**To:** Design team
**Subject:** Kick-off, folding crop-spraying drone, 20 L

Contract sprayers can't take a tractor on to small, steep or wet fields. They ask our dealers for a battery-powered spraying drone that folds into a pickup. We make farm-machinery components on our own lines. At 30,000 drones a year we can pay for tooling, but assembly minutes and bought-in content hurt us.

**Flight**
- It carries 20 L, or 20 kg.
- The pack is 52.2 V nominal, to suit the chargers we already sell.
- Ready to fly with an empty tank, it weighs 36 kg at most.
- With a full tank it hovers and sprays for 6 minutes, and can lift 1.4 times its take-off weight.
- It holds its height over the crop and stops for obstacles, by day and night.

**Spraying**
- At least 14 L/min in all, over a strip 6 m wide.
- Drop size can be set in flight from 50 to 500 micrometres.
- The operator sees how much liquid is left.

**Handling**
- Folded, it fits 1,200 x 800 mm, not counting the propeller blades.
- One person folds it on the ground without tools, and it must not tip over meanwhile.
- It must refuse to take off with an arm unlocked.
- Expect 60 flights a day. The battery is changed, and the tank taken off for washing, by hand.

**Loads and surroundings**
- With a full tank it survives 3 g upward or downward, including a landing on one side.
- It meets pesticide, liquid fertiliser, dust and a washing hose, at 0 to 40 °C.

**Cost**
- Factory cost without the battery: 3,000 euros at most.

Processes and suppliers are open. Please come back with a layout, the load cases and a list of what must be tested.

---

**1. Loads that size everything**

I aim for 32 kg empty, so 52 kg at take-off. That is 510 N, or 128 N for each of four rotors. Three cases govern:
- One motor at full torque, 17 N m against 7 in hover: 128 x 17/7 = 310 N at an arm's tip.
- The full tank, about 22 kg, pulled upward at 3 g.
- A 3 g landing on one skid: 52 x 29.4 / 2 = 765 N a leg.

**2. Four large rotors, not six**

Six rotors with the same disc area would be 1,040 mm across. They need two more arms, locks, motors and controllers, which the cost aim rules out. The price is that a quadcopter comes down if one motor stops. So the flight board then cuts the other three within 0.2 s, and always holds the drone inside a mapped field edge by a margin of height + speed x (1 s + fall time). That covers the fall, a second more for the cut and the slide, and the height again for a swerve. At 3 m and 7 m/s it is 3 + 7 x 1.78 = 15.5 m. To spray up to the crop's border, the edge has to lie outside it. Nobody may be inside that edge while the drone flies.

The propellers are 1,270 mm across. Ideal hover power is 128^1.5 / sqrt(2 x 1.225 x 1.267) = 0.82 kW a rotor. At 54 % overall, which I assume, each draws 29 A. With 14 A for spraying, a 15.5 Ah pack lasts 15.5 / 130 h = 7.1 minutes. Propellers of 1,000 mm need 1.27 times the power and last 5.8 minutes, which misses.

Front and rear discs overlap by 10 to 15 mm in plan, but their hubs stand 88 mm apart in height.

**3. Arms that fold past one another**

Arms that fold down would hit the ground: they are 644 mm long and hinge 304 to 392 mm above it. So they fold level, along the body. The pivots on one side are 445 mm apart and each rotor is 666 mm from its pivot, so at one height the folded arms would collide. The front hinges therefore sit at 304 mm and the rear ones at 392. The front hinges are skewed 7 degrees, so that the arm dips as it folds, and the rear ones 5 degrees, so that it rises. Side beams that slope 11 degrees join the two levels.

**4. A hinge that is stiff and visibly locked**

A threaded collar takes several turns on each arm and can be left half tight. I use a lever on two links that goes 5 degrees past centre and presses the arm's root on the fork.
- Five disc springs give 1,070 N, 61 mm from the pivot: 65 N m against 17 N m of motor reaction and, on the skewed rear hinges, 310 x 0.139 x 0.666 = 29 N m from full thrust, 46 in all.
- A catch snaps over the shut lever, and a Hall switch reports it to the flight board.
- Full thrust bends the hinge with 310 x 0.644 = 200 N m. The root bears on its upper edge, 47 mm from the lower bush. The springs take 31 N m, which leaves 169 / 0.047 = 3.6 kN on the pivot bolt.
- The arm is a 40 x 36 mm carbon tube. Where it leaves the root it sees 310 x 568 / 2,161 mm3 = 81 MPa.

**5. Two castings and two beams**

A welded frame costs minutes and pulls its four hinge faces out of true. Two die-cast cross frames carry those faces, the skid brackets and the two boards that share out the battery's current. Tongues on them enter 65 x 25 x 2 mm box beams, and are bonded and screwed. The skids are 22 x 2 mm aluminium tube. The rear legs kick back below their sockets, so that the heels bear on the ground 363 mm behind the drone's middle. Backward, the worst case is both front arms folded, battery and tank out and all blades trailing. By rough masses the arms' 15.4 kg then centre 478 mm back and the other 7.5 kg 64 mm forward. The mass centre lies (15.4 x 478 - 7.5 x 64) / 22.9 = 300 mm back, and about 340 mm up. With straight legs the heels would bear at 256 mm and the drone would tip; these leave 63 mm, enough for a slope of 10 degrees. Forward, the worst case is the reverse: rear arms folded, front ones out and all blades pointing forward. The arms then centre about 530 mm forward, and the mass centre lies (15.4 x 530 + 7.5 x 64) / 22.9 = 377 mm forward. The toes bear at 272, so the drone tips on its nose. The front legs must kick forward until the toes bear at 440, which is 113 mm from their sockets. The model below doesn't have these toes yet. The ground load is at most 150 mm from the socket: 765 x 150 / 577 mm3 = 199 MPa, and 6061-T6 yields at 240.

**6. Direct-drive motors and nylon blades**

A geared motor would be smaller, but gears wear in dust. A 59 rpm/V outrunner turns 3,080 rpm unloaded at 52.2 V, enough for 2,500 under load. Two 6002 bearings carry each shaft. The bell's 118 mm lip overhangs the 88 mm base and sheds liquid, and its ribs draw air through the stator.

The cost aim decides the blades: glass-filled nylon, not carbon fibre. They must be thick to be stiff, 11 mm near the root, so a skin is moulded over a spar. At 2,500 rpm a 0.24 kg blade pulls 0.24 x 0.268 x 262² = 4.4 kN. On its 14 x 12 mm bush that is 26 MPa.

**7. Spinning discs and sealless pumps**

A pressure nozzle ties drop size to flow. A 72 mm disc sets it by speed, so one hangs under each rear rotor, in the downwash. At 8 L/min and 8,300 rpm it needs 0.133 kg/s x 31.3 m/s x 0.036 m = 0.15 N m, its motor's rating. At 14,000 rpm the same torque serves only 4.7 L/min.

A shaft seal would wear on gritty liquid. Each pump's impeller is driven by magnets through a closed cup; the coupling holds 0.25 N m against the motor's 0.15 peak. Strainers sit in the filler and the outlet.

**8. A tank that is weighed, pinned and free to leave**

The tank stands on four pegs in four 20 kg load cells. A strap to the beams would falsify the weight, and screws need tools. So a spring-wire clip pins each peg to its cell's loaded end. At 3 g each takes 22 x 29.4 / 4 = 162 N if all share evenly: 83 % of the cell's rating, and about 4 MPa of shear in the peg, where HDPE yields at about 14. If play leaves the pull to two of them, each cell takes 323 N against its rated 196. So the supplier must warrant that overload, or the cells must be larger.

**9. Battery, senses and wiring**

Fourteen pouch cells of 3.73 V make 52.2 V. The pack drops on to its plug behind the tank, between two guides whose latches are spread by thumb. Two radars, two stereo pairs, two positioning antennas and two spotlights serve height and obstacles.

Heavy leads run through the beams and arm tubes to controllers under the arm tips. The controllers are potted and finned. Spray hoses cross the tail in loops that pay out as the arms fold. Valves at the rear arm tips shut when power is lost.

**10. Making it**

- **Die casting, A380:** frames, forks, roots, levers, motor parts, skid brackets. Walls are drafted; the faces and holes that must fit other parts closely are cut. One fork and one root serve all four corners.
- **Injection moulding:** covers, guides, pump parts and blades, with walls mostly 2 to 4 mm.
- **Blow moulding:** the tank, in HDPE, with neck, feet and screw bosses welded on.
- **Stamping and cold heading:** lids, links, tie brackets; bolts, pins.
- **Extrusion and bending:** beams sawn and drilled; skids bent in one plane.
- **Bought:** carbon tubes, motor magnetics, bearings, sensors, cells, valves.

**11. Assembly and service**

1. Join frames and beams; add load cells, clips, forks, skids, battery guides and boards.
2. Bond and rivet each tube in its root, and hang it on its bolt.
3. Fit lock, motor seat, motor, antenna or spray lance, and controller.
4. Screw on the frame lids, then the tail and nose trays.
5. Lower in the tank with its pumps, and push in four clips.
6. Fit covers, guards and propellers, then the battery.

For washing, undo one plug and two hoses, pull four clips and lift the tank.

**12. Check against the brief**

- 20 kg, 52.2 V: met.
- 20 L: met by calculation, with about 22 L to the brim. Nobody fills to the brim, and a roof 20 mm lower would hold only about 20 L there; the 20 mm add 0.105 m2 x 20 mm = 2.1 L. The load cells warn of more than 20 kg. To be tested by filling.
- 36 kg: met by rough masses: 22.9 kg as in 5, about 7 of battery and 2 of tank make 32 kg.
- 6 minutes: 7.1 calculated down to a flat pack, which leaves about 15 % in reserve; to be tested.
- 1.4 times weight: the four controllers are held to 230 A together, so (230/116)^(2/3) = 1.6; to be tested.
- 14 L/min: 16 calculated, but only with coarse drops. The finest drops stop at 9.4 L/min. To be tested, as are drop range and 6 m strip. 14 L/min with the finest drops would take atomiser motors of 0.15 x 7 / 4.7 = 0.22 N m, which draw more: does the buyer need that?
- Height, obstacles, liquid reading: to be tested.
- Folded size: met, about 1,020 x 700 mm without blades.
- Folding without tools: met, with a thumb catch, a hand lever and a sprung clip for each arm. Not tipping: missed if the rear pair is folded first, or the front pair opened first, with the battery out. The drone can't be released without the longer toes in 5. Met by the sum in 5 on slopes up to 10 degrees, if the front pair is folded first and opened last. If one whole side is folded first, with battery and tank out, the mass centre moves about 145 mm sideways. The next front arm swings straight out on its way back, which adds 3.85 x 100 / 22.9 = 17 mm. The skids stand at 178: that leaves 16 mm, room for less than 3 degrees. This stays open: for 10 degrees the skids must stand at 145 + 17 + 60 = 222 mm, and the leg's stress in 5 be worked out anew.
- Field edge and motor cut-off: to be tested; the drone can't be released without them.
- Unlocked arm: each lock is sensed; the take-off block is to be tested.
- Battery and tank by hand: met; the pack of about 7 kg has latches, the empty tank of about 2 kg pull-out clips.
- 60 flights a day: not shown. Fatigue and creep at the blades' eyes must be worked out, then blades, locks, latches and battery contacts run through their cycles.
- 3 g: pegs and skid tubes hold by calculation, the cells only if all four share the load, see 8; castings, tank clips, welds and battery latches to be tested.
- Chemicals, washing, temperature: to be tested.
- 3,000 euros: not costed. Parts, tools and assembly minutes must be priced at 30,000 a year before release. Four rotors, nylon blades and shared hinge castings serve it.

design.py (build123d, millimetres) builds the pieces and their assembly, and ends with product, the parts list, where each made piece names the folder of its shop programs. Its other words: bodies: what moves as one, the first standing still; joins: how the copies of a body hold; joints: a tree, each at 0 in the pose drawn; stops: copies that meet at the end of a range; followers: pushed along until they touch; springs: their two ends; order: each copy with the way it comes from, and how far; show: about six seconds of the product at work; limbs: a latch, tab or flap that bends as part of its piece; carries: the load of its use; yearly: how many are made in a year; spec: the ratings, loads, sizes and flows of such a product; drives: what moves each axis; tools: tool points with their payload; balances: it walks, flies, swims or balances; harnesses: wires and cables with their ends, holds and runs, cut to length. Part 1 of 5:

FILE: design.py
"""Folding four-rotor crop-spraying drone with a 20 L tank. +x is forward, +y is left."""
from functools import cache
from math import acos, atan2, copysign, cos, degrees, pi, radians, sin, tan

from build123d import *


SIDES = (1, -1)  # left, right
FRONT, REAR = 1, -1
CORNERS = [(FRONT, 1), (FRONT, -1), (REAR, 1), (REAR, -1)]
ARMS = ["front left", "front right", "rear left", "rear right"]
WALL = 2.2  # moulded covers
PITCH = {3: 0.5, 4: 0.7, 5: 0.8, 6: 1, 8: 1.25}  # ISO 261 coarse
CLEAR = {3: 3.4, 4: 4.5, 5: 5.5}  # ISO 273 medium

# Side beams
BEAM_H, BEAM_W, BEAM_WALL = 65, 25, 2
BEAM_Y, BEAM_Z, BEAM_SLOPE = 148.5, 361, 11  # centre line at x = 0
BEAM_OUT, BEAM_IN = BEAM_Y + BEAM_W / 2, BEAM_Y - BEAM_W / 2
RIVET_NUT, CABLE_HOLE = (6, 8.3), 14.5  # hole and countersink for M4 rivet nuts; hole for an edge bush

# Cross frames; lengths run outward from the middle of the drone, heights from the arms' level
LEVEL = {FRONT: 304, REAR: 392}
BULKHEAD = {FRONT: 284, REAR: 184}
BULKHEAD_HALF = {FRONT: 98, REAR: 120}
LIP = {FRONT: 318, REAR: 221}
BEAM_END = {FRONT: 241, REAR: 150}
FRAME_LOW, FRAME_HIGH, FRAME_WALL, END_WALL, PAD_WALL = -35, 34, 3.5, 5, 7
TONGUE_Z = {end: BEAM_Z - end * BEAM_END[end] * tan(radians(BEAM_SLOPE)) - LEVEL[end] for end in LEVEL}
TONGUE_L, TONGUE_T, TONGUE_PLAY, HOSE_SILL = 64, 6.9, 0.25, 10  # it fills the beam's height, and is bonded as well as screwed
TONGUE_SCREWS = {end: [(u, v + end * u * tan(radians(BEAM_SLOPE))) for u in (10, 56) for v in (-20, 20)] for end in LEVEL}
BOARD_RIB_Y, BOARD_RIB, BOARD_SCREW_Z, INSULATOR = 24, 9, (-17, 19), (16, 58, 1)
LID_T, LID_SCREW_U, DRAIN_D, DRAIN_Y = 2, {FRONT: (249, 275, 291, 309), REAR: (155.5, 181, 195, 212)}, 5, 57
LID_TOP = FRAME_HIGH + LID_T
TIE_AT, TIE_SEAT, BEAM_HOLE_Y, BEAM_HOLE_Z = {FRONT: (300.5, 113), REAR: (200.5, 101.5)}, FRAME_LOW + 7, BEAM_IN + 8.2, 9
FLOOR_SCREW_U, FLOOR_SCREW_Y, COVER_SCREW_U, COVER_SCREW_Y = 23, (34, 80), 5, 113

# Arm hinges: X along the open arm from the butt faces, Y toward the fold, Z along the bolt
HINGE = {FRONT: (301, 193), REAR: (212, 196)}
HEADING = {FRONT: 58, REAR: 50}
SKEW = {FRONT: -7, REAR: 5}  # a front arm dips as it folds and a rear arm rises
FOLD = {FRONT: 116.4, REAR: 128.7}
PIVOT, PIVOT_D, BUSH_D, KNUCKLE = (-22, 26), 10, 12, 22.4  # with both bush flanges, 0.2 narrower than the fork
FORK_BACK, FORK_PLATE, FORK_Y, FORK_HALF, FORK_GAP = -44, 5, (-42, 38), 30.5, 23.5
FORK_SEAT = 29.5  # spot faces under the bolt's head and nut
FORK_SCREWS = [(y, z) for y in (-27, 13) for z in (-17, 17)]
CABLE_WINDOW = (-35, 3, 11)  # from Y, to Y, half height
ROOT_L, ROOT_FLANGE, ROOT_HALF, SLEEVE_R, ROOT_RIVET = 76, 6, 29, 23.5, 55
LINK_PIN, LINK_L, LINK_ANGLE, LINK_T, LINK_Z, LOCK_PIN_D = (-10, -35), 54, 5, 2.5, 19.7, 6  # 5 degrees past centre, which the toggle passes with 0.3 more squeeze
LEVER_NOSE, LEVER_HALF, LEVER_PAD, LEVER_BACK = (22.5, -35), 19.5, -SLEEVE_R - 0.1, -30
LEVER_PIN = (LINK_PIN[0] + LINK_L * cos(radians(LINK_ANGLE)), LINK_PIN[1] + LINK_L * sin(radians(LINK_ANGLE)))
LEVER_OPEN, LINK_OPEN, ANVIL = 32, 44.6, LEVER_NOSE[0] - LOCK_PIN_D / 2
NOSE_R, NOSE_REST = 5.6, (21, 26.5)  # the lever's nose rests on a rib of the root, in line with the anvil, while the toggle shuts
LOCK_SEAT, LOCK_SPRING, ANVIL_TRAVEL = (4, 10.4), 6.6, (-0.6, 0.9)  # five disc springs, 7.75 high when free, press with 1070 N
SAFETY_W, SAFETY_OPEN = 10, 6.5  # the lever's safety catch
SWITCH_X, MAGNET_X = 58, 68  # the lock's switch reads a magnet in the shut lever
CLIP_X, CLIP_Y, CLIP_W, CLIP_SCREWS = {FRONT: 147, REAR: -40}, 225.6, 26, (32, 47)

# Arms and motors: X along the arm from the rotor's axis, Z up that axis from the tube's middle
ARM_L, TUBE_D, TUBE_WALL, TUBE_END = 644, 40, 2, 26
ROLL = {FRONT: 4, REAR: 3}
SEAT_X, SEAT_HALF, SEAT_TOP, SEAT_UNDER = (-51, 37), 38, 30, -31
MOTOR_SCREWS = [(x, y) for x in (-19, 19) for y in (-30, 30)]
CLAMP_SCREWS, VALVE_SCREWS, LANCE_SCREWS = [(-43, 28), (-43, -28)], [(32, 22), (32, -22)], [(-19, 0), (19, 0)]
GUARD_SCREW, GUARD_LUG, SEAT_RIVET = (-32, 8), 38, -36
# z, its rise toward the tip, inner x, outer x, half width, fullness
GUARD = [(-50, 0, -56, 47, 42, 0.74), (-34, 0.16, -60, 71, 55, 0.71), (17, -0.05, -60, 71, 55, 0.71), (38, 0, -50, 50, 50, 0.56)]
BEARING = (15, 32, 9)  # 6002
BEARING_Z, BEARING_FLOOR, BASE_TOP = (36.5, 63.5), 35, 76
STATOR_D, STATOR_H, STATOR_Z, STATOR_BORE = 88, 28, 46, 40
BELL_D, YOKE_BORE, LIP_D, BELL_HUB, BELL_TOP, SPIGOT_D = 98, 94, 118, 77, 85, 14
PILOT_D, PILOT_TOP, HUB_DOWEL, HUB_DOWELS = 22, BELL_TOP + 3, (4, 12), [(0, 17), (0, -17)]  # centre and drive the propeller
LEAD_HOLE = (31, 8)

# Propellers
BLADE_PIVOT, BLADE_Z, BLADE_ROOT, BLADE_EYE, BLADE_BOLT_D, BLADE_BUSH_D = 36, 104, 12, 38, 10, 14
CLAMP_Z, HUB_TOP = (97, 111.7, 117.5), 123  # the slot leaves 0.7 for each blade's wave washer
BOLT_SEAT, BOLT_RELIEF = CLAMP_Z[0] - 4, (8.1, 1.5)  # the relief takes the plain neck behind a blade bolt's thread
HUB_SCREWS = [(x, y) for x in (-8, 8) for y in (-17, 17)]
CLAMP_OUTLINE = [(53, -15, 14), (53, 15, 14), (14, 25, 8), (-14, 25, 8), (-53, 15, 14), (-53, -15, 14), (-14, -25, 8), (14, -25, 8)]
AZIMUTH = [-38, -45, -50, 33]
SPIN = [-1, 1, 1, -1]  # 1 is anticlockwise from above
BLADE_FOLD = 102
# from the bolt, leading edge, trailing edge, pitch angle, thickness, rise; the rise lets the blade's pull carry its lift
BLADE = [(9, 15, -15, 0, 11, 0), (25, 15, -15, 0, 11, 0.4), (50, 20, -27, 9, 10.5, 1.8), (85, 27, -48, 14, 10, 3.5), (135, 30, -62, 15, 9.5, 6), (220, 28, -58, 14, 8.5, 10.5),
         (350, 22, -46, 11, 6.5, 18), (480, 15, -34, 9, 4.4, 26), (560, 8, -27, 8, 3.2, 32), (599, -6, -21, 7, 2.2, 35)]
# share of the chord, share of the thickness on each side; the aerofoil's mass lies well forward, against flutter
AEROFOIL = [(0, 0), (0.03, 0.24), (0.12, 0.44), (0.29, 0.5), (0.58, 0.33), (0.84, 0.15)]
BLADE_NECK = [(0, 0), (0.03, 0.24), (0.12, 0.44), (0.31, 0.5), (0.63, 0.49), (0.87, 0.39), (1, 0.18)]
# A blade is too thick for one shot, so its skin is moulded over a spar of the same nylon
SPAR = [(0.1, 0.9, 3.8), (0.1, 0.9, 3.8), (0.07, 0.7, 3.8), (0.05, 0.66, 3.6), (0.05, 0.64, 3.4), (0.05, 0.6, 3), (0.08, 0.5, 1.8), (0.18, 0.38, 1.2)]  # chord from, to; thickness
GATE_FLAT = 0.2  # where the blade's eye and the atomiser cap's rim are gated
SPAR_EYE, SPAR_ROOT, SPAR_PIPS = 32, 4.6, (135, 350)  # the pips centre the spar in the second mould

# Speed controllers
ESC_X, ESC_HALF, ESC_FLOOR, ESC_RIM, ESC_SKIRT = (-165, -63), 25, -37, -12, -29
ESC_SIDE_SCREWS, ESC_SIDE_Z = (-155, -80), -21
ESC_VENTS, ESC_FINS = range(-112, -87, 6), range(-133, -84, 6)
LAMP_X, PEG_X, PEG_D = -151, -90, 4
ESC_BOARD_AT, PAD_X, PAD, POTTING_TOP = (-114, 0, -32), -86, (24, 32, 1.5), -27

# Lances and atomisers
STALK_END, ATOMISER_D, ATOMISER_FLOOR, FEED_X, FEED_Z, DISC_D, DISC_Z = -184, 46, -233, 28.5, -241, 72, -256
NECK_SCREW_Z, CAP_SCREWS, SMALL_MOTOR_SCREWS = -178, [(0, 24.5), (0, -24.5)], [(0, 12.5), (0, -12.5)]

# Skids: corners of the centre line as (x, z), from the rear socket to the front one
SKID = [(-201, 357), (-241, 240), (-476, 6.4), (-155, 19.5), (-88, 77), (140, 77), (208, 11), (302, 11), (345, 110), (317.5, 269)]  # the heel, behind the sleeve, bears on the ground
SKID_D, SKID_WALL, SKID_BEND, SKID_Y, SKID_LEAN, SKID_SHORT, SOCKET_L, SOCKET_BOLT = 22, 2, 45, 179, 6.5, 8, 54, 36
BRACKET_SCREWS = {FRONT: [(252, 156), (255, 133), (289, 132)], REAR: [(161, 163), (161, 148), (195, 113)]}
BRACKET_OUTLINE = {FRONT: [(245, 125), (320, 125), (335, 140), (335, 158), (324, 166), (268, 160), (245, 168)],
                   REAR: [(153, 132), (188, 104), (204, 104), (214, 124), (212, 137), (170, 172), (153, 172)]}

# Faceted bodies. A facet is a point on it and the heading and elevation of its outward normal; it is mirrored in y.
TANK_WALL, TANK_SEAT = 2.5, 9
TANK_TOP = [(-66, 0, 400, 180, 0), (-66, 112, 400, 142, 0), (172, 169, 400, 91, 0), (172, 169, 400, 63, 0), (279, 0, 400, 0, 0), (76, 0, 513, 180, 87), (-66, 0, 485, 180, 62),
            (76, 0, 513, 0, 74), (279, 0, 443, 0, 45), (60, 167, 484, 92, 45), (172, 169, 459, 56, 52)]
TANK_WAIST = [(-63, 0, 400, 180, 0), (-63, 100, 400, 138, 0), (208, 133, 300, 91, 0), (208, 133, 300, 60, 0), (276, 0, 300, 0, 0), (0, 0, 440, 0, 79), (-63, 0, 325, 180, -23),
              (52, 0, 258, 0, -89), (276, 0, 300, 0, -42), (52, 130, 286, 88, -42)]
TANK_SUMP = [(-60, 0, 325, 180, -23), (-48, 96, 297, 140, -27), (52, 125, 290, 91, -13), (52, 0, 200, 0, 0), (52, 0, 188, 180, -79), (0, 0, 315, 0, 90)]
TANK_LOBE = [(20, 0, 240, 180, 0), (100, 26, 240, 90, 0), (52, 0, 228, 0, -89), (212, 0, 231, 0, -40), (0, 0, 290, 0, 90)]
TANK_PANEL = [(110, 126, 286, 88, 0), (110, 131, 280, 88, -42), (110, 0, 259, 0, -89), (41, 0, 290, 180, 0), (164, 0, 280, 0, -48), (0, 0, 310, 0, 90)]  # raised over each pump
LOBE_Y = 76
NECK_AT, NECK_TILT, NECK_D, NECK_STUB, NECK_H = (76, 96, 504), 13, 96, 19, 32
CAP_FOOT, CAP_TOP, LUG_Z, CAP_LUG, NECK_LUG, LUG_STOP = 20, 37.7, 23, 38, 44, 4  # lugs and stops in degrees
CELL_X, CELL_SCREWS, TANK_SEAT_X, SEAT_SCREWS = (2, 138), (-26, -14), 175, (18, 30)
FOOT_X, FOOT_D, FOOT_PLAY = 20, 10, 0.8  # the tank stands in its four load cells on pegs
CELL_GAP, CELL_NOSE, CELL_CROSS_HOLE = 1, 10, 2.2  # a cell's loaded end is a round eye that stands clear of the beam
TANK_CLIP_D, TANK_CLIP_Z, TANK_CLIP_PLAY = 2, 4.7, 0.25  # an R-clip pins each peg in its eye
TANK_CLIP_LEG, TANK_CLIP_BEND, TANK_CLIP_FLARE = (-12, 19), 4.8, (20, 4)  # tip and loop from the peg's axis; radius; the lead-in's angle and length
HOSE_CLIP_X = (130, 40)
CELL_LEAD, TANK_SOCKET_X, TANK_SOCKET_SCREWS = -44, -6, (-16, 16)

NOSE_SEAM, NOSE_BACK = 268, 283
NOSE_WING = [(400, 157, 268, 90, 1.5), (436, 0, 268, 0, 1.5), (290, 0, 372, 0, 75), (435, 0, 314, 0, 41), (400, 156, 322, 76, 45)]
NOSE_RIDGE = [(480, 0, 268, 0, 1.5), (480, 36, 268, 46, 1.5), (400, 100, 268, 90, 1.5), (365, 0, 400, 0, 86), (365, 0, 400, 0, 70), (479, 0, 327, 0, 20), (390, 60, 362, 72, 45),
              (461, 52, 318, 46, 28)]
NOSE_JAW = [(400, 157, 268, 90, -1.5), (436, 0, 268, 0, -1.5), (338, 0, 268, 180, -1.5), (340, 0, 236, 0, -90), (436, 0, 257, 0, -45), (400, 157, 254, 90, -45)]
NOSE_BELLY = [(300, 122, 268, 90, -1.5), (372, 0, 236, 0, -8), (369, 0, 218, 0, -45), (300, 0, 204, 0, -90), (283, 0, 268, 180, -1.5)]
NOSE_CHIN = [(480, 0, 268, 0, -1.5), (480, 36, 268, 46, -1.5), (480, 0, 260, 0, -58), (350, 0, 187, 0, -90), (296, 0, 187, 180, -3), (400, 66, 240, 84, -33), (400, 90, 268, 90, -1.5)]
RADAR_X, RADAR_Z, RADAR_D, RADAR_H, RADAR_SCREWS = 430, 395, 66, 80, [(0, 18), (0, -18)]
SPOT_Y, SPOT_Z, SPOT_W, SPOT_H, SPOT_SCREW = 133, 286, 28, 66, (-27, 38)
STEREO_BASE, STEREO_Z, STEREO_SCREW, LENS_D = 96, 298, (400, 68, 336), 14
TURRET_BLEND, LENS_RIM = 5, (2.5, 1.2)  # the rims round the lenses: width, height
DOWN_STEREO, DOWN_SCREW_Y = (338, 72), 94  # the second pair looks down
NOSE_SCREW = (396, 106, 328)
VENT_OUTLINE = [(-28, -7, 3), (16, -12, 3), (30, 9, 3), (-14, 14, 3)]
GIMBAL_AT, GIMBAL_SCREWS = (58, 24), (12, 34)  # down the chin's facet, and out from it

TAIL_SEAM = LEVEL[REAR] + LID_TOP
TAIL_LID = [(-281, 0, 427, 180, 3), (-260, 128, 427, 90, 3), (-200, 0, 427, 0, 3), (-281, 0, 438, 180, 76), (-230, 0, 447, 0, 90)]
TAIL_WINGS = [(-256, 0, 427, 180, 12), (-256, 136, 427, 135, 12), (-200, 172, 427, 90, 12), (-148, 0, 427, 0, 8), (-200, 0, 452, 0, 90)]
TAIL_TUB = [(-281, 0, 427, 180, -1.5), (-260, 128, 427, 90, -1.5), (-232, 128, 427, 42, -1.5), (-194, 0, 427, 0, -1.5), (-280, 0, 374, 180, -32), (-240, 0, 346, 0, -90),
            (-260, 126, 366, 90, -45)]
RTK_AT, RTK_D, RTK_H = (-204, 143, 462), 32, 23

# Battery
BATTERY_X, BATTERY_L, BATTERY_W, BATTERY_Z = -128, 98, 236, (279, 433, 458)
POUCH, POUCH_COUNT = (12, 108, 144), (7, 2)
PLUG_X, PLUG_W, HANDLE_SCREW_Y, BUS_Y = -200, 76, 84, 18
GUIDE_Y, GUIDE_TOP, GUIDE_SCREWS, GUIDE_FEET = BATTERY_W / 2 + 1.8, 428, [(-100, 366), (-100, 394)], (-152, -104)
CATCH_X, LATCH_ROOT, LATCH_BARB, LATCH_OPEN = (-104, -88), 410, 3, 3.8
RAIL, RAIL_PLAY = [(-9.6, 108), (9.6, 108), (8, 124, 2.5), (-8, 124, 2.5)], 0.35  # a rib on each end of the battery runs in its guide

# Pumps: Z outward along the shaft from the tee's mouth
PUMP_AT, PUMP_RISE, PUMP_FACE, PUMP_MOTOR_Z, PUMP_END = (92, 27, 205), 25, 16, 50, 88
PUMP_SCREWS = [(x, y) for x in (-19.5, 19.5) for y in (-19.5, 19.5)]
HOOD_SCREWS, STUD_H = [(-21, 41), (21, 41)], 13
METER_X, METER_SCREW_Y, LEVEL_METER_X, LEVEL_SCREW_Y = 208, 14, 82, 21

# Boards: length, width and screw holes
BOARD_T, BOARD_CORNER = 1.6, 2
BULKHEAD_HOLES = [(s * BOARD_RIB_Y, z - 4) for s in SIDES for z in BOARD_SCREW_Z]
BOARDS = {"esc": (94, 36, [(-42.5, -13.5), (43, 14)]), "power": (110, 58, BULKHEAD_HOLES), "distribution": (130, 58, BULKHEAD_HOLES),
          "flight": (160, 44, [(x, y) for x in (-75, 75) for y in (-17, 17)]), "spray": (190, 36, [(x, y) for x in (-90, 90) for y in (-13, 13)] + [(0, 0)])}
FLIGHT_BOARD_AT, SPRAY_BOARD_AT, DAMPER = (396, 0, 252), (-243, 0, 358), 2.5
BOARD_HOLE = {**dict.fromkeys(BOARDS, 3.2), "flight": 4.3}  # the flight board floats on silicone grommets
VOLTS, HOVER_AMPS, PHASE_AMPS, SOCKET_ROWS, PLUG_TAB = 52.2, 29, 35, (12, -12), (3, 18, 8, 34)
ATOMISER_AMPS, PUMP_AMPS, AUX_AMPS = 4.8, 2.3, 15
# What the pins of each kind of plug carry; a star stands for the side
PINS = {"power": "GND VBAT", "controller": "CAN_H CAN_L", "node": "+12V GND CAN_H CAN_L", "switch": "+12V GND HOME*", "cell": "+3V3 GND CELL_P* CELL_N*", "lamp": "+12V LAMP*",
        "lance": "CAN_H CAN_L ATOMISER* VLANCE* +12V VALVE* - GND", "tank": "VPUMP_L VPUMP_R GND GND PUMP_L PUMP_R +12V GND FLOW_L FLOW_R LEVEL",
        "flight": "+12V +12V_B GND GND CAN_H CAN_L HOME_L HOME_R", "sensor": "+12V GND SENSE_H SENSE_L", "video": "+12V GND SENSE_H SENSE_L VIDEO_P VIDEO_N"}


# ---------------------------------------------------------------- Features

ADD, CUT, KEEP = Mode.ADD, Mode.SUBTRACT, Mode.INTERSECT
ALONG_X, ALONG_Y = Plane.YZ, Plane.XZ  # sketch axes (y, z) and (x, z); the second one's normal is -y


def slope(angle):
    return tan(radians(angle))


def rect(x0, x1, y0, y1):
    return [(x0, y0), (x1, y0), (x1, y1), (x0, y1)]


def both_sides(half):
    """A closed outline from its half at +y."""
    return [*half, *((p[0], -p[1], *p[2:]) for p in reversed(half))]


def rounded(points, r=0, inset=0, z=0, closed=True):
    """A wire through corners (x, y) or (x, y, radius), moved inward by inset."""
    corners = [Vector(p[0], p[1], z) for p in points]
    hand = copysign(1, sum(a.cross(b).Z for a, b in zip(corners, corners[1:] + corners[:1])))
    turns = []
    for k, corner in enumerate(corners):
        if not closed and k in (0, len(corners) - 1):
            turns.append([corner])
            continue
        a, b = (corner - corners[k - 1]).normalized(), (corners[(k + 1) % len(corners)] - corner).normalized()
        turn = atan2(a.cross(b).Z, a.dot(b))
        corner += Vector(0, 0, hand).cross(a + b) * (inset / (1 + a.dot(b)))
        radius = points[k][2] if len(points[k]) > 2 else r
        if radius:
            radius = max(radius - inset * copysign(1, turn * hand), 0.3)
            leg = radius * tan(abs(turn) / 2)
            turns.append([corner - a * leg, corner + (b - a).normalized() * (radius / cos(turn / 2) - radius), corner + b * leg])
        else:
            turns.append([corner])
    edges = []
    for k, turn in enumerate(turns):
        if len(turn) > 1:
            edges.append(Edge.make_three_point_arc(*turn))
        if closed or k < len(turns) - 1:
            edges.append(Edge.make_line(turn[-1], turns[(k + 1) % len(turns)][0]))
    return Wire(edges)


def prism(points, z0, z1, draft=0, r=0, inset=0, on=Plane.XY, widest=None):
    """An outline drawn from z0 to z1. It has its size at z0, or at widest, and tapers away from there."""
    widest = z0 if widest is None else widest
    if not draft:
        return on * Solid.extrude(Face(rounded(points, r, inset, z0)), (0, 0, z1 - z0))
    levels = [z0, widest, z1] if min(z0, z1) < widest < max(z0, z1) else [z0, z1]
    return on * Solid.make_loft([rounded(points, r, inset + abs(z - widest) * slope(draft), z) for z in levels], ruled=True)


def pad(points, z0, z1, draft=0, r=0, mode=ADD, **more):
    add(prism(points, z0, z1, draft, r, **more), mode=mode)


def block(x0, x1, y0, y1, z0, z1, r=0, mode=ADD):
    pad(rect(x0, x1, y0, y1), z0, z1, r=r, mode=mode)


def revolved(profile):
    """A profile of (radius, z) or (radius, z, fillet), revolved about Z."""
    return Solid.revolve(Plane.XZ * Face(rounded(profile)), 360, Axis.Z)


def turned(profile, spots=((0, 0),), on=Plane.XY, mode=ADD):
    solid = revolved(profile)
    add([on.location * Pos(x, y) * solid for x, y in spots], mode=mode)


def boss(d, z0, z1, draft=0, spots=((0, 0),), on=Plane.XY, mode=ADD):
    """Round bosses or cored holes, d across at z0 and tapering toward z1."""
    turned([(0, z0), (d / 2, z0), (d / 2 - abs(z1 - z0) * slope(draft), z1), (0, z1)], spots, on, mode)


def ring(bore, d, z0, z1, **more):
    turned(rect(bore / 2, d / 2, z0, z1), **more)


def facet(x, y, z, heading, elevation, side=1):
    """A facet's plane; its x runs level."""
    h, e = radians(heading * side), radians(elevation)
    return Plane((x, y * side, z), x_dir=(-sin(h), cos(h), 0), z_dir=(cos(h) * cos(e), sin(h) * cos(e), sin(e)))


def faceted(facets, r, inset=0):
    """The convex body inside the facets, its edges rounded to r. With inset: the room inside a wall that thick."""
    core = Solid.make_box(2000, 2000, 2000, Plane((-1000, -1000, -1000)))
    for row in facets:
        for side in SIDES if row[3] % 180 else (1,):
            core = core.split(facet(*row, side).offset(-r), Keep.BOTTOM)
    return core.offset_3d([], r - inset)


def hole(at, along, d, depth, **more):
    return dict(at=tuple(Vector(at)), along=tuple(Vector(along)), d=d, depth=depth, **more)


def tapped(at, along, size, depth):
    return hole(at, along, round(size - PITCH[size], 1), depth + 3 * PITCH[size], tap=size, tap_depth=depth)


def under(place, size, depth, gap=0):
    """The tapped hole for a screw whose head stands gap above the work."""
    plane = Plane(place)
    return tapped(plane.origin - plane.z_dir * gap, -plane.z_dir, size, depth)


def drill(holes):
    """Drilled, tapped and reamed holes. Threads are plain, at the major diameter."""
    cutters = []
    for h in holes:
        r, depth = h["d"] / 2, h["depth"]
        wide, reach = (h["tap"] / 2, h["tap_depth"]) if "tap" in h else (h.get("ream", 0) / 2, depth - 0.5)
        mouth = [(wide, -0.5), (wide, reach), (r, reach)] if wide else [(r, -0.5)]
        if "countersink" in h:
            mouth = [(h["countersink"] / 2 + 0.5, -0.5), (r, h["countersink"] / 2 - r)]
        profile = Plane.XZ * Face(rounded([(0, -0.5), *mouth, (r, depth), (0, depth + 0.6 * r)]))
        cutters.append(Plane(h["at"], z_dir=h["along"]) * Solid.revolve(profile, 360, Axis.Z))
    add(cutters, mode=CUT)


def posts(spots, z0, z1, inside, d=6.4, pilot=2.4, depth=10):
    """Bosses for tapping screws, from their free ends at z0 into the wall of the body named."""
    stems = [Solid.make_cone(d / 2, d / 2 + abs(z1 - z0) * slope(1), abs(z1 - z0), Plane((x, y, z0), z_dir=(0, 0, z1 - z0))) for x, y in spots]
    add([solid for stem in stems for solid in (stem & inside).solids()])
    boss(pilot, z0, z0 + copysign(depth, z1 - z0), 0.5, spots, mode=CUT)


def wells(spots, z0, z1, inside, screw=3.4):
    """Screw wells sunk from the outside, with their floors bearing at z0."""
    way = copysign(1, z1 - z0)
    stems = [Solid.make_cone(5.6, 5.6 + abs(z1 - z0) * slope(1), abs(z1 - z0), Plane((x, y, z0), z_dir=(0, 0, way))) for x, y in spots]
    add([solid for stem in stems for solid in (stem & inside).solids()])
    boss(7.6, z0 + way * WALL, z1, -1, spots, mode=CUT)
    boss(screw, z0, z0 + way * WALL, -1, spots, mode=CUT)


# ---------------------------------------------------------------- Places

UP, DOWN = Vector(0, 0, 1), Vector(0, 0, -1)
FLIP = Rot(180, 0, 0)


def spot(at, way):
    """The place of a screw whose head looks that way."""
    return Plane(Vector(at), z_dir=way).location


def point(place, *at):
    return (place * Pos(*at)).position


def way(place, *direction):
    return point(place, *direction) - place.position


def arm_ways(end, side):
    h = radians(HEADING[end])
    return Vector(end * cos(h), side * sin(h), 0), Vector(-end * sin(h), side * cos(h), 0)


def hinge_place(end, side):
    out, fold = arm_ways(end, side)
    fold = fold * cos(radians(SKEW[end])) + UP * sin(radians(SKEW[end]))
    return Plane((end * HINGE[end][0], side * HINGE[end][1], LEVEL[end]), x_dir=out, z_dir=out.cross(fold)).location


def pod_place(end, side):
    out, fold = arm_ways(end, side)
    return Plane(point(hinge_place(end, side), ARM_L, 0, 0), x_dir=out, z_dir=UP + fold * slope(ROLL[end])).location


def beam_place(x, side, above=0):
    """A place on a side beam's centre line, or square above it; X runs down the beam."""
    return Pos(x, side * BEAM_Y, BEAM_Z - x * slope(BEAM_SLOPE)) * Rot(0, BEAM_SLOPE, 0) * Pos(0, 0, above)


def clip_place(end, side):
    """On the beam's outer face, level with the folded arm: X outward, Y toward the beam's middle."""
    folded = hinge_place(end, side) * Pos(*PIVOT) * Rot(0, 0, FOLD[end]) * Pos(-PIVOT[0], -PIVOT[1])
    start, along = folded.position, way(folded, 1, 0, 0)
    z = round(start.Z + along.Z * (CLIP_X[end] - start.X) / along.X)
    return Plane((CLIP_X[end], side * BEAM_OUT, z), x_dir=(0, side, 0), z_dir=(-side * along.X, 0, -side * along.Z)).location


def skid_point(corner, side=1):
    return Vector(corner[0], side * (SKID_Y - corner[1] * slope(SKID_LEAN)), corner[1])


def leg_plane(end, side):
    """Where a skid's leg meets the underside of a cross frame: Z down the leg, Y square to the skid."""
    top, knee = (skid_point(c, side) for c in (SKID[:2] if end == REAR else SKID[:-3:-1]))
    return Plane(top, x_dir=Vector(0, end, end * side * slope(SKID_LEAN)).cross(knee - top), z_dir=knee - top)


def pin_place(k, at, z):
    """A place on a hinge's pin, z above its middle, with Z upward on either side of the drone."""
    end, side = CORNERS[k]
    return HINGES[k] * Pos(*at) * (FLIP if end * side < 0 else Pos()) * Pos(0, 0, z)


FRAMES = {end: Pos(0, 0, LEVEL[end]) * Rot(0, 0, 90 - 90 * end) for end in (FRONT, REAR)}
HINGES = [hinge_place(*c) for c in CORNERS]
PODS = [pod_place(*c) for c in CORNERS]
LANCES = PODS[2:]
ROTORS = [pod * Rot(0, 0, a - degrees(atan2(way(pod, 1, 0, 0).Y, way(pod, 1, 0, 0).X))) for pod, a in zip(PODS, AZIMUTH)]
BLADES = [rotor * Rot(0, 0, a) * Pos(BLADE_PIVOT, 0, BLADE_Z) for rotor in ROTORS for a in (0, 180)]
CLIPS = [clip_place(*c) for c in CORNERS]
TIES = [FRAMES[end] * Pos(TIE_AT[end][0], end * side * TIE_AT[end][1], TIE_SEAT) for end, side in CORNERS]
SKIDS = [Pos(0, s * SKID_Y, 0) * Rot(90 + s * SKID_LEAN, 0, 0) for s in SIDES]
SKID_FLAT = [(x, z / cos(radians(SKID_LEAN))) for x, z in SKID]
SLEEVES = [spot(skid_point(SKID[k], s) * (1 - f) + skid_point(SKID[k + 1], s) * f, skid_point(SKID[k + 1], s) - skid_point(SKID[k], s)) for s in SIDES for k, f in ((2, 0.66), (5, 0.5))]
CELLS = [beam_place(x, s, BEAM_H / 2) for x in CELL_X for s in SIDES]
TANK_CLIPS = [cell * Pos(FOOT_X, 0, TANK_CLIP_Z) * Rot(90 - 90 * s, 0, 0) for cell, s in zip(CELLS, 2 * SIDES)]  # Y outward
TANK_SEATS = [beam_place(TANK_SEAT_X, s, BEAM_H / 2) for s in SIDES]
HOSE_CLIPS = [beam_place(x, s, -BEAM_H / 2) * FLIP * Rot(0, 0, 90 + 90 * s) * Pos(0, -5) for s in SIDES for x in HOSE_CLIP_X]
TANK_SOCKET = beam_place(TANK_SOCKET_X, 1, -BEAM_H / 2) * Pos(0, -2) * FLIP
NECK = Pos(NECK_AT) * Rot(-NECK_TILT, 0, 0)
HOODS = [Plane((PUMP_AT[0], s * PUMP_AT[1], PUMP_AT[2]), x_dir=(-s, 0, 0), z_dir=(0, s, 0)).location for s in SIDES]
PUMPS = [Plane(hood.position, x_dir=(1, 0, slope(PUMP_RISE)), z_dir=(0, s, 0)).location for hood, s in zip(HOODS, SIDES)]
TANK_ROOF = Pos(TANK_WAIST[7][:3]) * Rot(0, -1, 0)  # over the channel between the tank's lobes
METER, LEVEL_METER = (TANK_ROOF * Pos(x - TANK_WAIST[7][0], 0, -STUD_H) for x in (METER_X, LEVEL_METER_X))
BATTERY = Pos(BATTERY_X, 0, 0)
CHIN = facet(*NOSE_CHIN[2]).location * Rot(0, 0, -90)  # X down the facet, Y to the left, Z outward
GIMBAL = Pos(point(CHIN, GIMBAL_AT[0], 0, GIMBAL_AT[1]))
VENTS = [facet(*NOSE_RIDGE[6], s).location * (Pos() if s > 0 else Pos(0, 0, 1) * Rot(0, 180, 0)) for s in SIDES]
BULKHEAD_BOARDS = {end: FRAMES[end] * Pos(BULKHEAD[end] + BOARD_RIB + INSULATOR[2], 0, 0) * Rot(0, -1, 0) * ALONG_X.location * Pos(0, 4) for end in FRAMES}
FLIGHT_BOARD, SPRAY_BOARD = (Pos(at) * Rot(0, 0, 90) for at in (FLIGHT_BOARD_AT, SPRAY_BOARD_AT))
SWITCH_SEAT = 17.55
SWITCH = Plane((SWITCH_X, -SWITCH_SEAT, 0), x_dir=(1, 0, 0), z_dir=(0, -1, 0)).location
ANVILS = [h * spot((0, LEVER_NOSE[1], 0), (1, 0, 0)) for h in HINGES]
SAFETIES = [h * Plane((ROOT_L + SAFETY_W / 2, 0, 0), x_dir=(0, -1, 0), z_dir=(-end * side, 0, 0)).location for h, (end, side) in zip(HINGES, CORNERS)]


# ---------------------------------------------------------------- Frame and skids

def tongue_screws(side):
    return [spot((end * (BEAM_END[end] - u), side * BEAM_OUT, LEVEL[end] + TONGUE_Z[end] + v), (0, side, 0)) for end in FRAMES for u, v in TONGUE_SCREWS[end]]


def beam_fittings(side):
    """Where a side beam has rivet nuts: arm clips, battery guide, load cell, tank seat, hose clips and tank socket."""
    k = SIDES.index(side)
    return {"clip": [clip * spot((0, y, 0), (1, 0, 0)) for clip in CLIPS[k::2] for y in CLIP_SCREWS],
            "guide": [spot((x, side * BEAM_IN, z), (0, -side, 0)) for x, z in GUIDE_SCREWS],
            "cell": [cell * Pos(x, 0) for cell in CELLS[k::2] for x in CELL_SCREWS],
            "seat": [TANK_SEATS[k] * Pos(x, 0) for x in SEAT_SCREWS],
            "hose": HOSE_CLIPS[2 * k:2 * k + 2],
            "socket": [TANK_SOCKET * Pos(x, 0) for x in TANK_SOCKET_SCREWS if side > 0]}


def beam_holes(side):
    home = beam_place(0, side).inverse()
    through = lambda at, d, **more: hole((home * at).position, way(home * at, 0, 0, -1), d, BEAM_WALL + 1, **more)
    plain = [(at, CLEAR[5]) for at in tongue_screws(side)] + [(cell * Pos(CELL_LEAD, 0), 7) for cell in CELLS[SIDES.index(side)::2]] + [(TANK_SOCKET, 14)] * (side > 0)
    return [through(*row) for row in plain] + [through(at, RIVET_NUT[0], countersink=RIVET_NUT[1]) for group in beam_fittings(side).values() for at in group]


BEAM_SPAN = [end * (BEAM_END[end] - 0.5) / cos(radians(BEAM_SLOPE)) for end in (REAR, FRONT)]


def side_beam(side):
    mitre = BEAM_H / 2 * slope(BEAM_SLOPE)
    (x0, x1), h = BEAM_SPAN, BEAM_H / 2
    with BuildPart() as beam:
        pad([(x0 + mitre, -h), (x1 + mitre, -h), (x1 - mitre, h), (x0 - mitre, h)], -BEAM_W, BEAM_W, on=ALONG_Y)
        section = rect(-BEAM_W / 2, BEAM_W / 2, -h, h)
        pad(section, x0 - 10, x1 + 10, r=3, on=ALONG_X, mode=KEEP)
        pad(section, x0 - 10, x1 + 10, r=3, inset=BEAM_WALL, on=ALONG_X, mode=CUT)
        drill(beam_holes(side))
    return beam.part


def make_left_beam():
    return side_beam(1)


def make_right_beam():
    return side_beam(-1)


def pad_y(end, u, proud=0):
    """Where the upright face that carries a fork lies, at u."""
    h = radians(HEADING[end])
    return HINGE[end][1] + (FORK_BACK + proud - (u - HINGE[end][0]) * cos(h)) / sin(h)


def frame_spots(end):
    floor = [(BULKHEAD[end] + FLOOR_SCREW_U, s * y) for y in FLOOR_SCREW_Y for s in SIDES]
    return floor, [(u, s * y) for s in SIDES for u, y in BRACKET_SCREWS[end]], [(LIP[end] - COVER_SCREW_U, s * COVER_SCREW_Y) for s in SIDES]


def lid_bosses(end):
    return mirrored(BULKHEAD[end] + 5.5, BULKHEAD_HALF[end] - 6)


def lid_holes(end):
    return lid_bosses(end) + [at for u in LID_SCREW_U[end] for at in mirrored(u, round(pad_y(end, u, -4.3), 1))]


def cable_holes(end):
    return [(BEAM_END[end], s * BEAM_HOLE_Y, TONGUE_Z[end] + z) for s in SIDES for z in (BEAM_HOLE_Z, -BEAM_HOLE_Z)]


def frame_holes(end):
    home, (floor, brackets, cover) = FRAMES[end].inverse(), frame_spots(end)
    return [*(under(home * hinge_place(end, s) * spot((FORK_BACK, y, z), (1, 0, 0)), 5, 10.5) for s in SIDES for y, z in FORK_SCREWS),
            *(tapped((BEAM_END[end] - u, s * (BEAM_OUT - BEAM_WALL), TONGUE_Z[end] + v), (0, -s, 0), 5, 10.5) for s in SIDES for u, v in TONGUE_SCREWS[end]),
            *(tapped((*at, FRAME_LOW), UP, 5, 11) for at in brackets), *(tapped((*at, FRAME_HIGH), DOWN, 4, 9.5) for at in lid_holes(end)),
            *(tapped((*at, FRAME_LOW), UP, 3, 8.5) for at in floor + mirrored(*TIE_AT[end])),
            *(tapped((*at, FRAME_HIGH), DOWN, 3, 7) for at in cover + [(BULKHEAD[end] + 5, s * BOARD_RIB_Y) for s in SIDES if end == REAR]),
            *(under(home * BULKHEAD_BOARDS[end] * Pos(*at), 3, 11, INSULATOR[2]) for at in BULKHEAD_HOLES),
            *(hole(at, (1, 0, 0), CABLE_HOLE, END_WALL + 1.5) for at in cable_holes(end))]


def cable_window(end, side):
    """The way from a cross frame's tray into a fork."""
    h = radians(HEADING[end])
    u0, u1 = (HINGE[end][0] + FORK_BACK * cos(h) - y * sin(h) for y in CABLE_WINDOW[1::-1])
    half = CABLE_WINDOW[2] - (end == FRONT)  # clear of the skewed fork's screws
    return prism(rect(u0, u1, -half, half), -side * 170, -side * 126, 1.5, 5, on=ALONG_Y)


def tongue(end, side):
    """The side beam slides over it."""
    tip, face, h = BEAM_END[end], BEAM_OUT - BEAM_WALL, BEAM_H / 2 - BEAM_WALL - TONGUE_PLAY
    bore = [(side * y, z) for y, z in both_sides([(face, h - 1), (face - 1, h), (BEAM_Y, h)])]
    drafted = prism(rect(tip - TONGUE_L, tip + 1.6, side * (face - TONGUE_T), side * (face + 2)), -60, 60, 1, widest=0)
    return drafted & prism(bore, 0, 300, on=Plane(Pos(0, 0, BEAM_Z - LEVEL[end]) * Rot(0, end * BEAM_SLOPE, 0) * ALONG_X.location))


def cross_frame(end, cast):
    back, lip, tip, half, face = BULKHEAD[end], LIP[end], BEAM_END[end], BULKHEAD_HALF[end], BEAM_OUT - BEAM_WALL
    floor_z, w = FRAME_LOW + FRAME_WALL, FRAME_WALL
    floor, brackets, cover = frame_spots(end)
    drains = mirrored(back + FLOOR_SCREW_U, DRAIN_Y)
    with BuildPart() as frame:
        pad(both_sides([(back, half), (tip, 132), (tip, face), (tip + 0.8, pad_y(end, tip + 0.8, 1)), (lip, pad_y(end, lip, 1))]), FRAME_LOW, FRAME_HIGH, 1, widest=0)
        tray = [(back + w, half + 2.5), (tip + END_WALL, 133.8), (tip + END_WALL, pad_y(end, tip + END_WALL, -PAD_WALL), 2), (lip - w, pad_y(end, lip - w, -PAD_WALL))]
        pad(both_sides(tray), FRAME_HIGH, floor_z, 1, 3, mode=CUT)
        boss(10.5, floor_z - 1, FRAME_HIGH, 1, [at for at in lid_holes(end)[2:] if at[0] > tip + PAD_WALL])
        for s in SIDES:
            add(tongue(end, s))
            if end == REAR:  # a rib carries the tongue on to the fork's pad, and dips under the hose
                rib = prism([(tip + u, s * (face + y)) for u, y in ((2, -6.2), (30, 2), (30, 7.4), (2, -0.8))], floor_z, FRAME_HIGH, 1)
                add(rib - prism([(tip, 40), (tip + 6, HOSE_SILL, 5), (tip + 18, HOSE_SILL, 10), (tip + 50, 40)], -200, 200, on=ALONG_Y))
            pad([(tip - 5, s * pad_y(end, tip - 5)), (lip + 5, s * pad_y(end, lip + 5)), (lip + 5, s * 220)], FRAME_LOW - 1, FRAME_HIGH + 1, mode=CUT)  # flat pad for the fork
        opening = [(104, FRAME_HIGH + 1), (101, FRAME_LOW + 12, 14)]  # toward the electronics
        pad([*opening, *((-p[0], *p[1:]) for p in reversed(opening))], lip - 10, lip + 5, on=ALONG_X, mode=CUT)
        add([cable_window(end, s) for s in SIDES], mode=CUT)
        for s in SIDES:
            pad(rect(back + 2, back + BOARD_RIB - floor_z * slope(1), s * BOARD_RIB_Y - 4, s * BOARD_RIB_Y + 4), floor_z, FRAME_HIGH, 1)
            if end == REAR:
                pad([(s * (face + y), *z) for y, *z in ((2, FRAME_HIGH), (3, HOSE_SILL, 6), (16.5, HOSE_SILL, 6), (17.3, FRAME_HIGH))], tip - 2, tip + 7, on=ALONG_X, mode=CUT)  # for the hose
        boss(10, floor_z - 1, FRAME_LOW + 9, 2, brackets)
        boss(8, floor_z - 1, TIE_SEAT, 2, floor + mirrored(*TIE_AT[end]))
        boss(8.6, floor_z - 1, FRAME_HIGH, 1, cover)
        boss(9.2, floor_z - 1, FRAME_HIGH, 1, lid_bosses(end))
        boss(DRAIN_D, floor_z, FRAME_LOW, -3, drains, mode=CUT)
        if not cast:
            drill(frame_holes(end))
    return frame.part


def make_front_frame(cast=False):
    return cross_frame(FRONT, cast)


def make_rear_frame(cast=False):
    return cross_frame(REAR, cast)


def lid_outline(end):
    tip = BEAM_END[end] + 1.3
    return both_sides([(BULKHEAD[end], BULKHEAD_HALF[end], 6), (tip, 131, 3), *((u, round(pad_y(end, u, -0.06), 1), 2) for u in (tip, LIP[end]))])


def lid_punches(end):
    return {4.3: lid_holes(end), CLEAR[3]: frame_spots(end)[2] + mirrored(BULKHEAD[end] + 5, BOARD_RIB_Y) * (end == REAR)}


PLUG_WINDOW = both_sides([(191.5, 19.5, 2), (194, 21, 2), (210, 21, 3)])


def frame_lid(end):
    """Closes a cross frame into a box, which carries the arms' lift across and keeps spills off the board."""
    with BuildPart() as lid:
        pad(lid_outline(end), FRAME_HIGH, LID_TOP)
        for d, spots in lid_punches(end).items():
            boss(d, FRAME_HIGH, LID_TOP, spots=spots, mode=CUT)
        if end == REAR:
            pad(PLUG_WINDOW, FRAME_HIGH, LID_TOP, mode=CUT)
    return lid.part


def make_front_lid():
    return frame_lid(FRONT)


def make_rear_lid():
    return frame_lid(REAR)


INSULATOR_HOLES = [(0, z) for _, z in BULKHEAD_HOLES[:2]]


def make_board_insulator():
    """Stuck on a frame's rib, under the board."""
    with BuildPart() as strip:
        with BuildSketch():
            RectangleRounded(*INSULATOR[:2], 2)
            with Locations(INSULATOR_HOLES):
                Circle(CLEAR[3] / 2, mode=CUT)
        extrude(amount=INSULATOR[2])
    return strip.part


def make_edge_bush():
    """Lines a hole in a casting where cables pass."""
    r = CABLE_HOLE / 2
    with BuildPart() as bush:
        turned([(r - 0.85, 0), (r - 0.8, 1, 0.6), (r + 0.95, 1), (r + 1, 0), (r - 0.03, 0), (r - 0.09, -5.8), (r - 0.79, -5.8)])
    return bush.part


TIE_T, TIE_W, TIE_H, TIE_BACK, TIE_TOE, TIE_SLOT, TIE_SLOTS = 1.2, 12, 59, 7, 4.5, (3.5, 2.5), (15, 25, 39, 49.5)


def make_tie_bracket():
    """Looms and hoses are tied to its rungs."""
    t = TIE_T
    with BuildPart() as bracket:
        pad([(TIE_TOE, 0), (TIE_TOE, t), (t - TIE_BACK, t, t), (t - TIE_BACK, TIE_H), (-TIE_BACK, TIE_H), (-TIE_BACK, 0, 2 * t)], -TIE_W / 2, TIE_W / 2, on=ALONG_Y)
        with BuildSketch(ALONG_X.offset(-TIE_BACK)):
            with Locations([(0, z) for z in TIE_SLOTS]):
                SlotCenterToCenter(*TIE_SLOT)
        extrude(amount=t, mode=CUT)
        boss(CLEAR[3], 0, t, mode=CUT)
    return bracket.part


BRACKET_T = 5


def bracket_top(end, side):
    """The cross frame's underside in a bracket's own coordinates, whose Z runs down the leg."""
    return Plane(leg_plane(end, side).location.inverse() * Pos(0, 0, LEVEL[end] + FRAME_LOW))


def bracket_holes(end, side):
    top = bracket_top(end, side)
    return [hole((0, 0, SOCKET_L), DOWN, SKID_D + 0.5, SOCKET_L + 6), hole((0, 15, SOCKET_BOLT), (0, -1, 0), CLEAR[5], 31),
            *(hole(top.from_local_coords((end * u, side * y)), -top.z_dir, CLEAR[5], BRACKET_T + 0.5) for u, y in BRACKET_SCREWS[end])]


def skid_bracket(end, side, cast):
    top = bracket_top(end, side)
    flange = [tuple(top.from_local_coords((end * u, side * y)))[:2] for u, y in BRACKET_OUTLINE[end]]
    reach, rise = {FRONT: (56, 13), REAR: (40, 17)}[end]
    with BuildPart() as bracket:
        pad(flange, -20, 20, 1.5, 5)
        split(bisect_by=top.offset(-BRACKET_T))
        boss(31, -8, SOCKET_L, 1)
        add(prism(rect(12, reach + 5, -2.8, 2.8), -20, SOCKET_L, 1) & prism([(10, -20), (reach, -20), (reach, 8 - rise), (10, SOCKET_L - 1)], -4, 4, on=ALONG_Y))  # web
        split(bisect_by=top, keep=Keep.BOTTOM)
        boss(SKID_D - 0.3, SOCKET_L, -8, 1, mode=CUT)
        if not cast:
            drill(bracket_holes(end, side))
    return bracket.part


def make_front_left_bracket(cast=False):
    return skid_bracket(FRONT, 1, cast)


def make_front_right_bracket(cast=False):
    return skid_bracket(FRONT, -1, cast)


def make_rear_left_bracket(cast=False):
    return skid_bracket(REAR, 1, cast)


def make_rear_right_bracket(cast=False):
    return skid_bracket(REAR, -1, cast)


def down_the_legs(length):
    return [Vector(top) + (Vector(knee) - Vector(top)).normalized() * length for top, knee in (SKID_FLAT[:2], SKID_FLAT[:-3:-1])]


SKID_PATH = [tuple(down_the_legs(SKID_SHORT)[0])[:2], *SKID_FLAT[1:-1], tuple(down_the_legs(SKID_SHORT)[1])[:2]]


def make_skid():
    path = rounded(SKID_PATH, SKID_BEND, closed=False)
    with BuildPart() as skid:
        with BuildSketch(Plane(path @ 0, z_dir=path % 0)):
            Circle(SKID_D / 2)
            Circle(SKID_D / 2 - SKID_WALL, mode=CUT)
        sweep(path=path)
        boss(CLEAR[5], -SKID_D, SKID_D, spots=[(p.X, p.Y) for p in down_the_legs(SOCKET_BOLT)], mode=CUT)
    return skid.part


SLEEVE_BORE, SLEEVE_D = SKID_D - 0.8, 28  # stretched on


def make_skid_sleeve():
    r = SLEEVE_D / 2
    grooves = [p for z in (-9, 9) for p in ((r, z - 1.5), (r - 1, z), (r, z + 1.5))]
    with BuildPart() as sleeve:
        turned([(SLEEVE_BORE / 2, -25), (r - 1, -25), (r, -23), *grooves, (r, 23), (r - 1, 25), (SLEEVE_BORE / 2, 25)])
    return sleeve.part


CLIP_FOOT, CRADLE = 4, Pos(CLIP_Y - BEAM_OUT, 0) * Rot(0, 0, -4)  # its mouth faces the way that the skewed hinge brings the arm
CLIP_HOLES = [hole((CLIP_FOOT, y, 0), (-1, 0, 0), CLEAR[4], CLIP_FOOT + 1) for y in CLIP_SCREWS]

def make_arm_clip(cast=False):
    """A springy cradle for the folded arm, on a braced stand."""
    x = CLIP_Y - BEAM_OUT
    jaw = [(-25.4, 25.4, 24.4), (5.5, 25.4, 14), (15.5, 20.1, 3), (24, 26, 1), (26, 23, 1), (15.5, 15.2, 6), (4.5, 21, 10), (-21, 21, 20)]
    with BuildPart() as clip:
        pad([(0, -9, 3), (x - 22, -9), (x - 22, 9), (x - 28, 9), (CLIP_FOOT, 23, 2), (CLIP_FOOT, 54, 1), (0, 54)], -CLIP_W / 2, CLIP_W / 2, 1, widest=0)
        pad(both_sides(jaw), -CLIP_W / 2, CLIP_W / 2, 1, widest=0, on=Plane(CRADLE))
        pad([(3, -6.2), (x - 25, -6.2), (x - 25, 6.2), (x - 28.5, 6.2), (3, 20.4)], -CLIP_W / 2, CLIP_W / 2, -1, 1, widest=0, mode=CUT)
        if not cast:
            drill(CLIP_HOLES)
    return clip.part


def make_tank_seat():
    """Its horn guides the tank in. The tank meets its pad only when a hard landing would overload the cells."""
    with BuildPart() as seat:
        pad(rect(-3, 60, -11, 11), 0, 3, 1, 3)
        pad(rect(39, 59, -8, 8), 3, 26, 8, 4)
        pad(rect(39, 59, -8, 8), 0, 23, 8, 4, inset=2.4, mode=CUT)
        pad(rect(-2, 12, -10, 10), 3, TANK_SEAT - 2, 1, 3)
        pad(rect(0.5, 9.5, -7.5, 7.5), 0, TANK_SEAT - 5, 1, 1, mode=CUT)
        boss(CLEAR[4], 0, 3, -1, [(x, 0) for x in SEAT_SCREWS], mode=CUT)
    return seat.part


def rail(side):
    return [(x, side * y, *r) for x, y, *r in RAIL]


def battery_guide(side):
    """Hangs from a side beam: a ledge carries the battery, a tapered channel steers it on to its plug and a barb holds it down."""
    y0, (low, seam, high), back = GUIDE_Y, BATTERY_Z, RAIL[2][1] + 2.6
    x0, x1 = BATTERY_X - BATTERY_L / 2 - 3.5, BATTERY_X + BATTERY_L / 2 + 3.5
    upper = [(x1, 335), (-84, 345), (-84, LATCH_ROOT), (-110, LATCH_ROOT), (-110, GUIDE_TOP), (-146, GUIDE_TOP), (-146, 350), (x0, 338)]
    feet = [p for x in GUIDE_FEET for p in ((x - 6, low + 5, 1), (x - 6, low - 4), (x + 6, low - 4), (x + 6, low + 5, 1))]
    outline, at = [(x0, low + 5), *feet, (x1, low + 5), *upper], lambda y: -side * y
    with BuildPart() as guide:
        pad(outline, at(y0), at(BEAM_IN), 1, 3, on=ALONG_Y)
        pad(outline, at(BEAM_IN), at(y0 + 2.5), 1, 3, inset=2.5, on=ALONG_Y, mode=CUT)
        pad(rect(x0, x1, low - 4, low + 12), at(y0), at(y0 + 2.5), 1, 3, on=ALONG_Y)
        for x in (x0 + 14, x1 - 14):
            pad(rect(x - 1.1, x + 1.1, low + 6, 341), at(y0 + 1), at(BEAM_IN - 3), 1, on=ALONG_Y)
        pad(rect(BATTERY_X - 11.3, BATTERY_X + 11.3, low + 6, GUIDE_TOP - 1), at(y0 + 1), at(back), 1, on=ALONG_Y)
        add(BATTERY * prism(rail(side), seam, low + 9, 0.6, inset=-RAIL_PLAY), mode=CUT)
        pad([(BATTERY_X + u, GUIDE_TOP + v) for u, v in ((-10.8, 1), (-7, -8), (7, -8), (10.8, 1))], at(y0), at(back - 2), 2, on=ALONG_Y, mode=CUT)  # lead-in
        boss(14, at(y0 + 1), at(BEAM_IN), 1, GUIDE_SCREWS, ALONG_Y)
        boss(9.6, at(y0), at(BEAM_IN - 3), 1, GUIDE_SCREWS, ALONG_Y, CUT)
        boss(CLEAR[4], at(BEAM_IN), at(BEAM_IN - 3), -1, GUIDE_SCREWS, ALONG_Y, CUT)
        cradle = [(x0, 330), (x0, low - 4, 3), (x1, low - 4, 3), (x1, 330), (x1 - 3, 330), (x1 - 3, low), (x0 + 3, low), (x0 + 3, 330)]
        pad(cradle, at(y0), at(y0 - 20), 0.5, on=ALONG_Y)
        pad(rect(*CATCH_X, LATCH_ROOT - 1, high + 9), at(y0), at(y0 + 2.8), 1, on=ALONG_Y)  # both thumbs spread the latches while the fingers lift the handle
        pad([(side * (y0 - y), high + z) for y, z in ((0, 0.3), (LATCH_BARB, 0.3), (LATCH_BARB, 1.2), (0, 6))], CATCH_X[0] + 1, CATCH_X[1] - 1, on=ALONG_X)
    return guide.part


def make_left_guide():
    return battery_guide(1)


def make_right_guide():
    return battery_guide(-1)


# ---------------------------------------------------------------- Arm hinges and locks

EAR_FROM, EAR_DEPTH, EAR_CORNER, SPOT_FACE = 7, 35, 6.5, 18
FORK_HOLES = [hole((*PIVOT, FORK_HALF), DOWN, PIVOT_D - 0.2, 2 * FORK_HALF + 2, ream=PIVOT_D),
              hole((*LINK_PIN, FORK_HALF), DOWN, LOCK_PIN_D + 0.1, 2 * FORK_HALF + 1)]
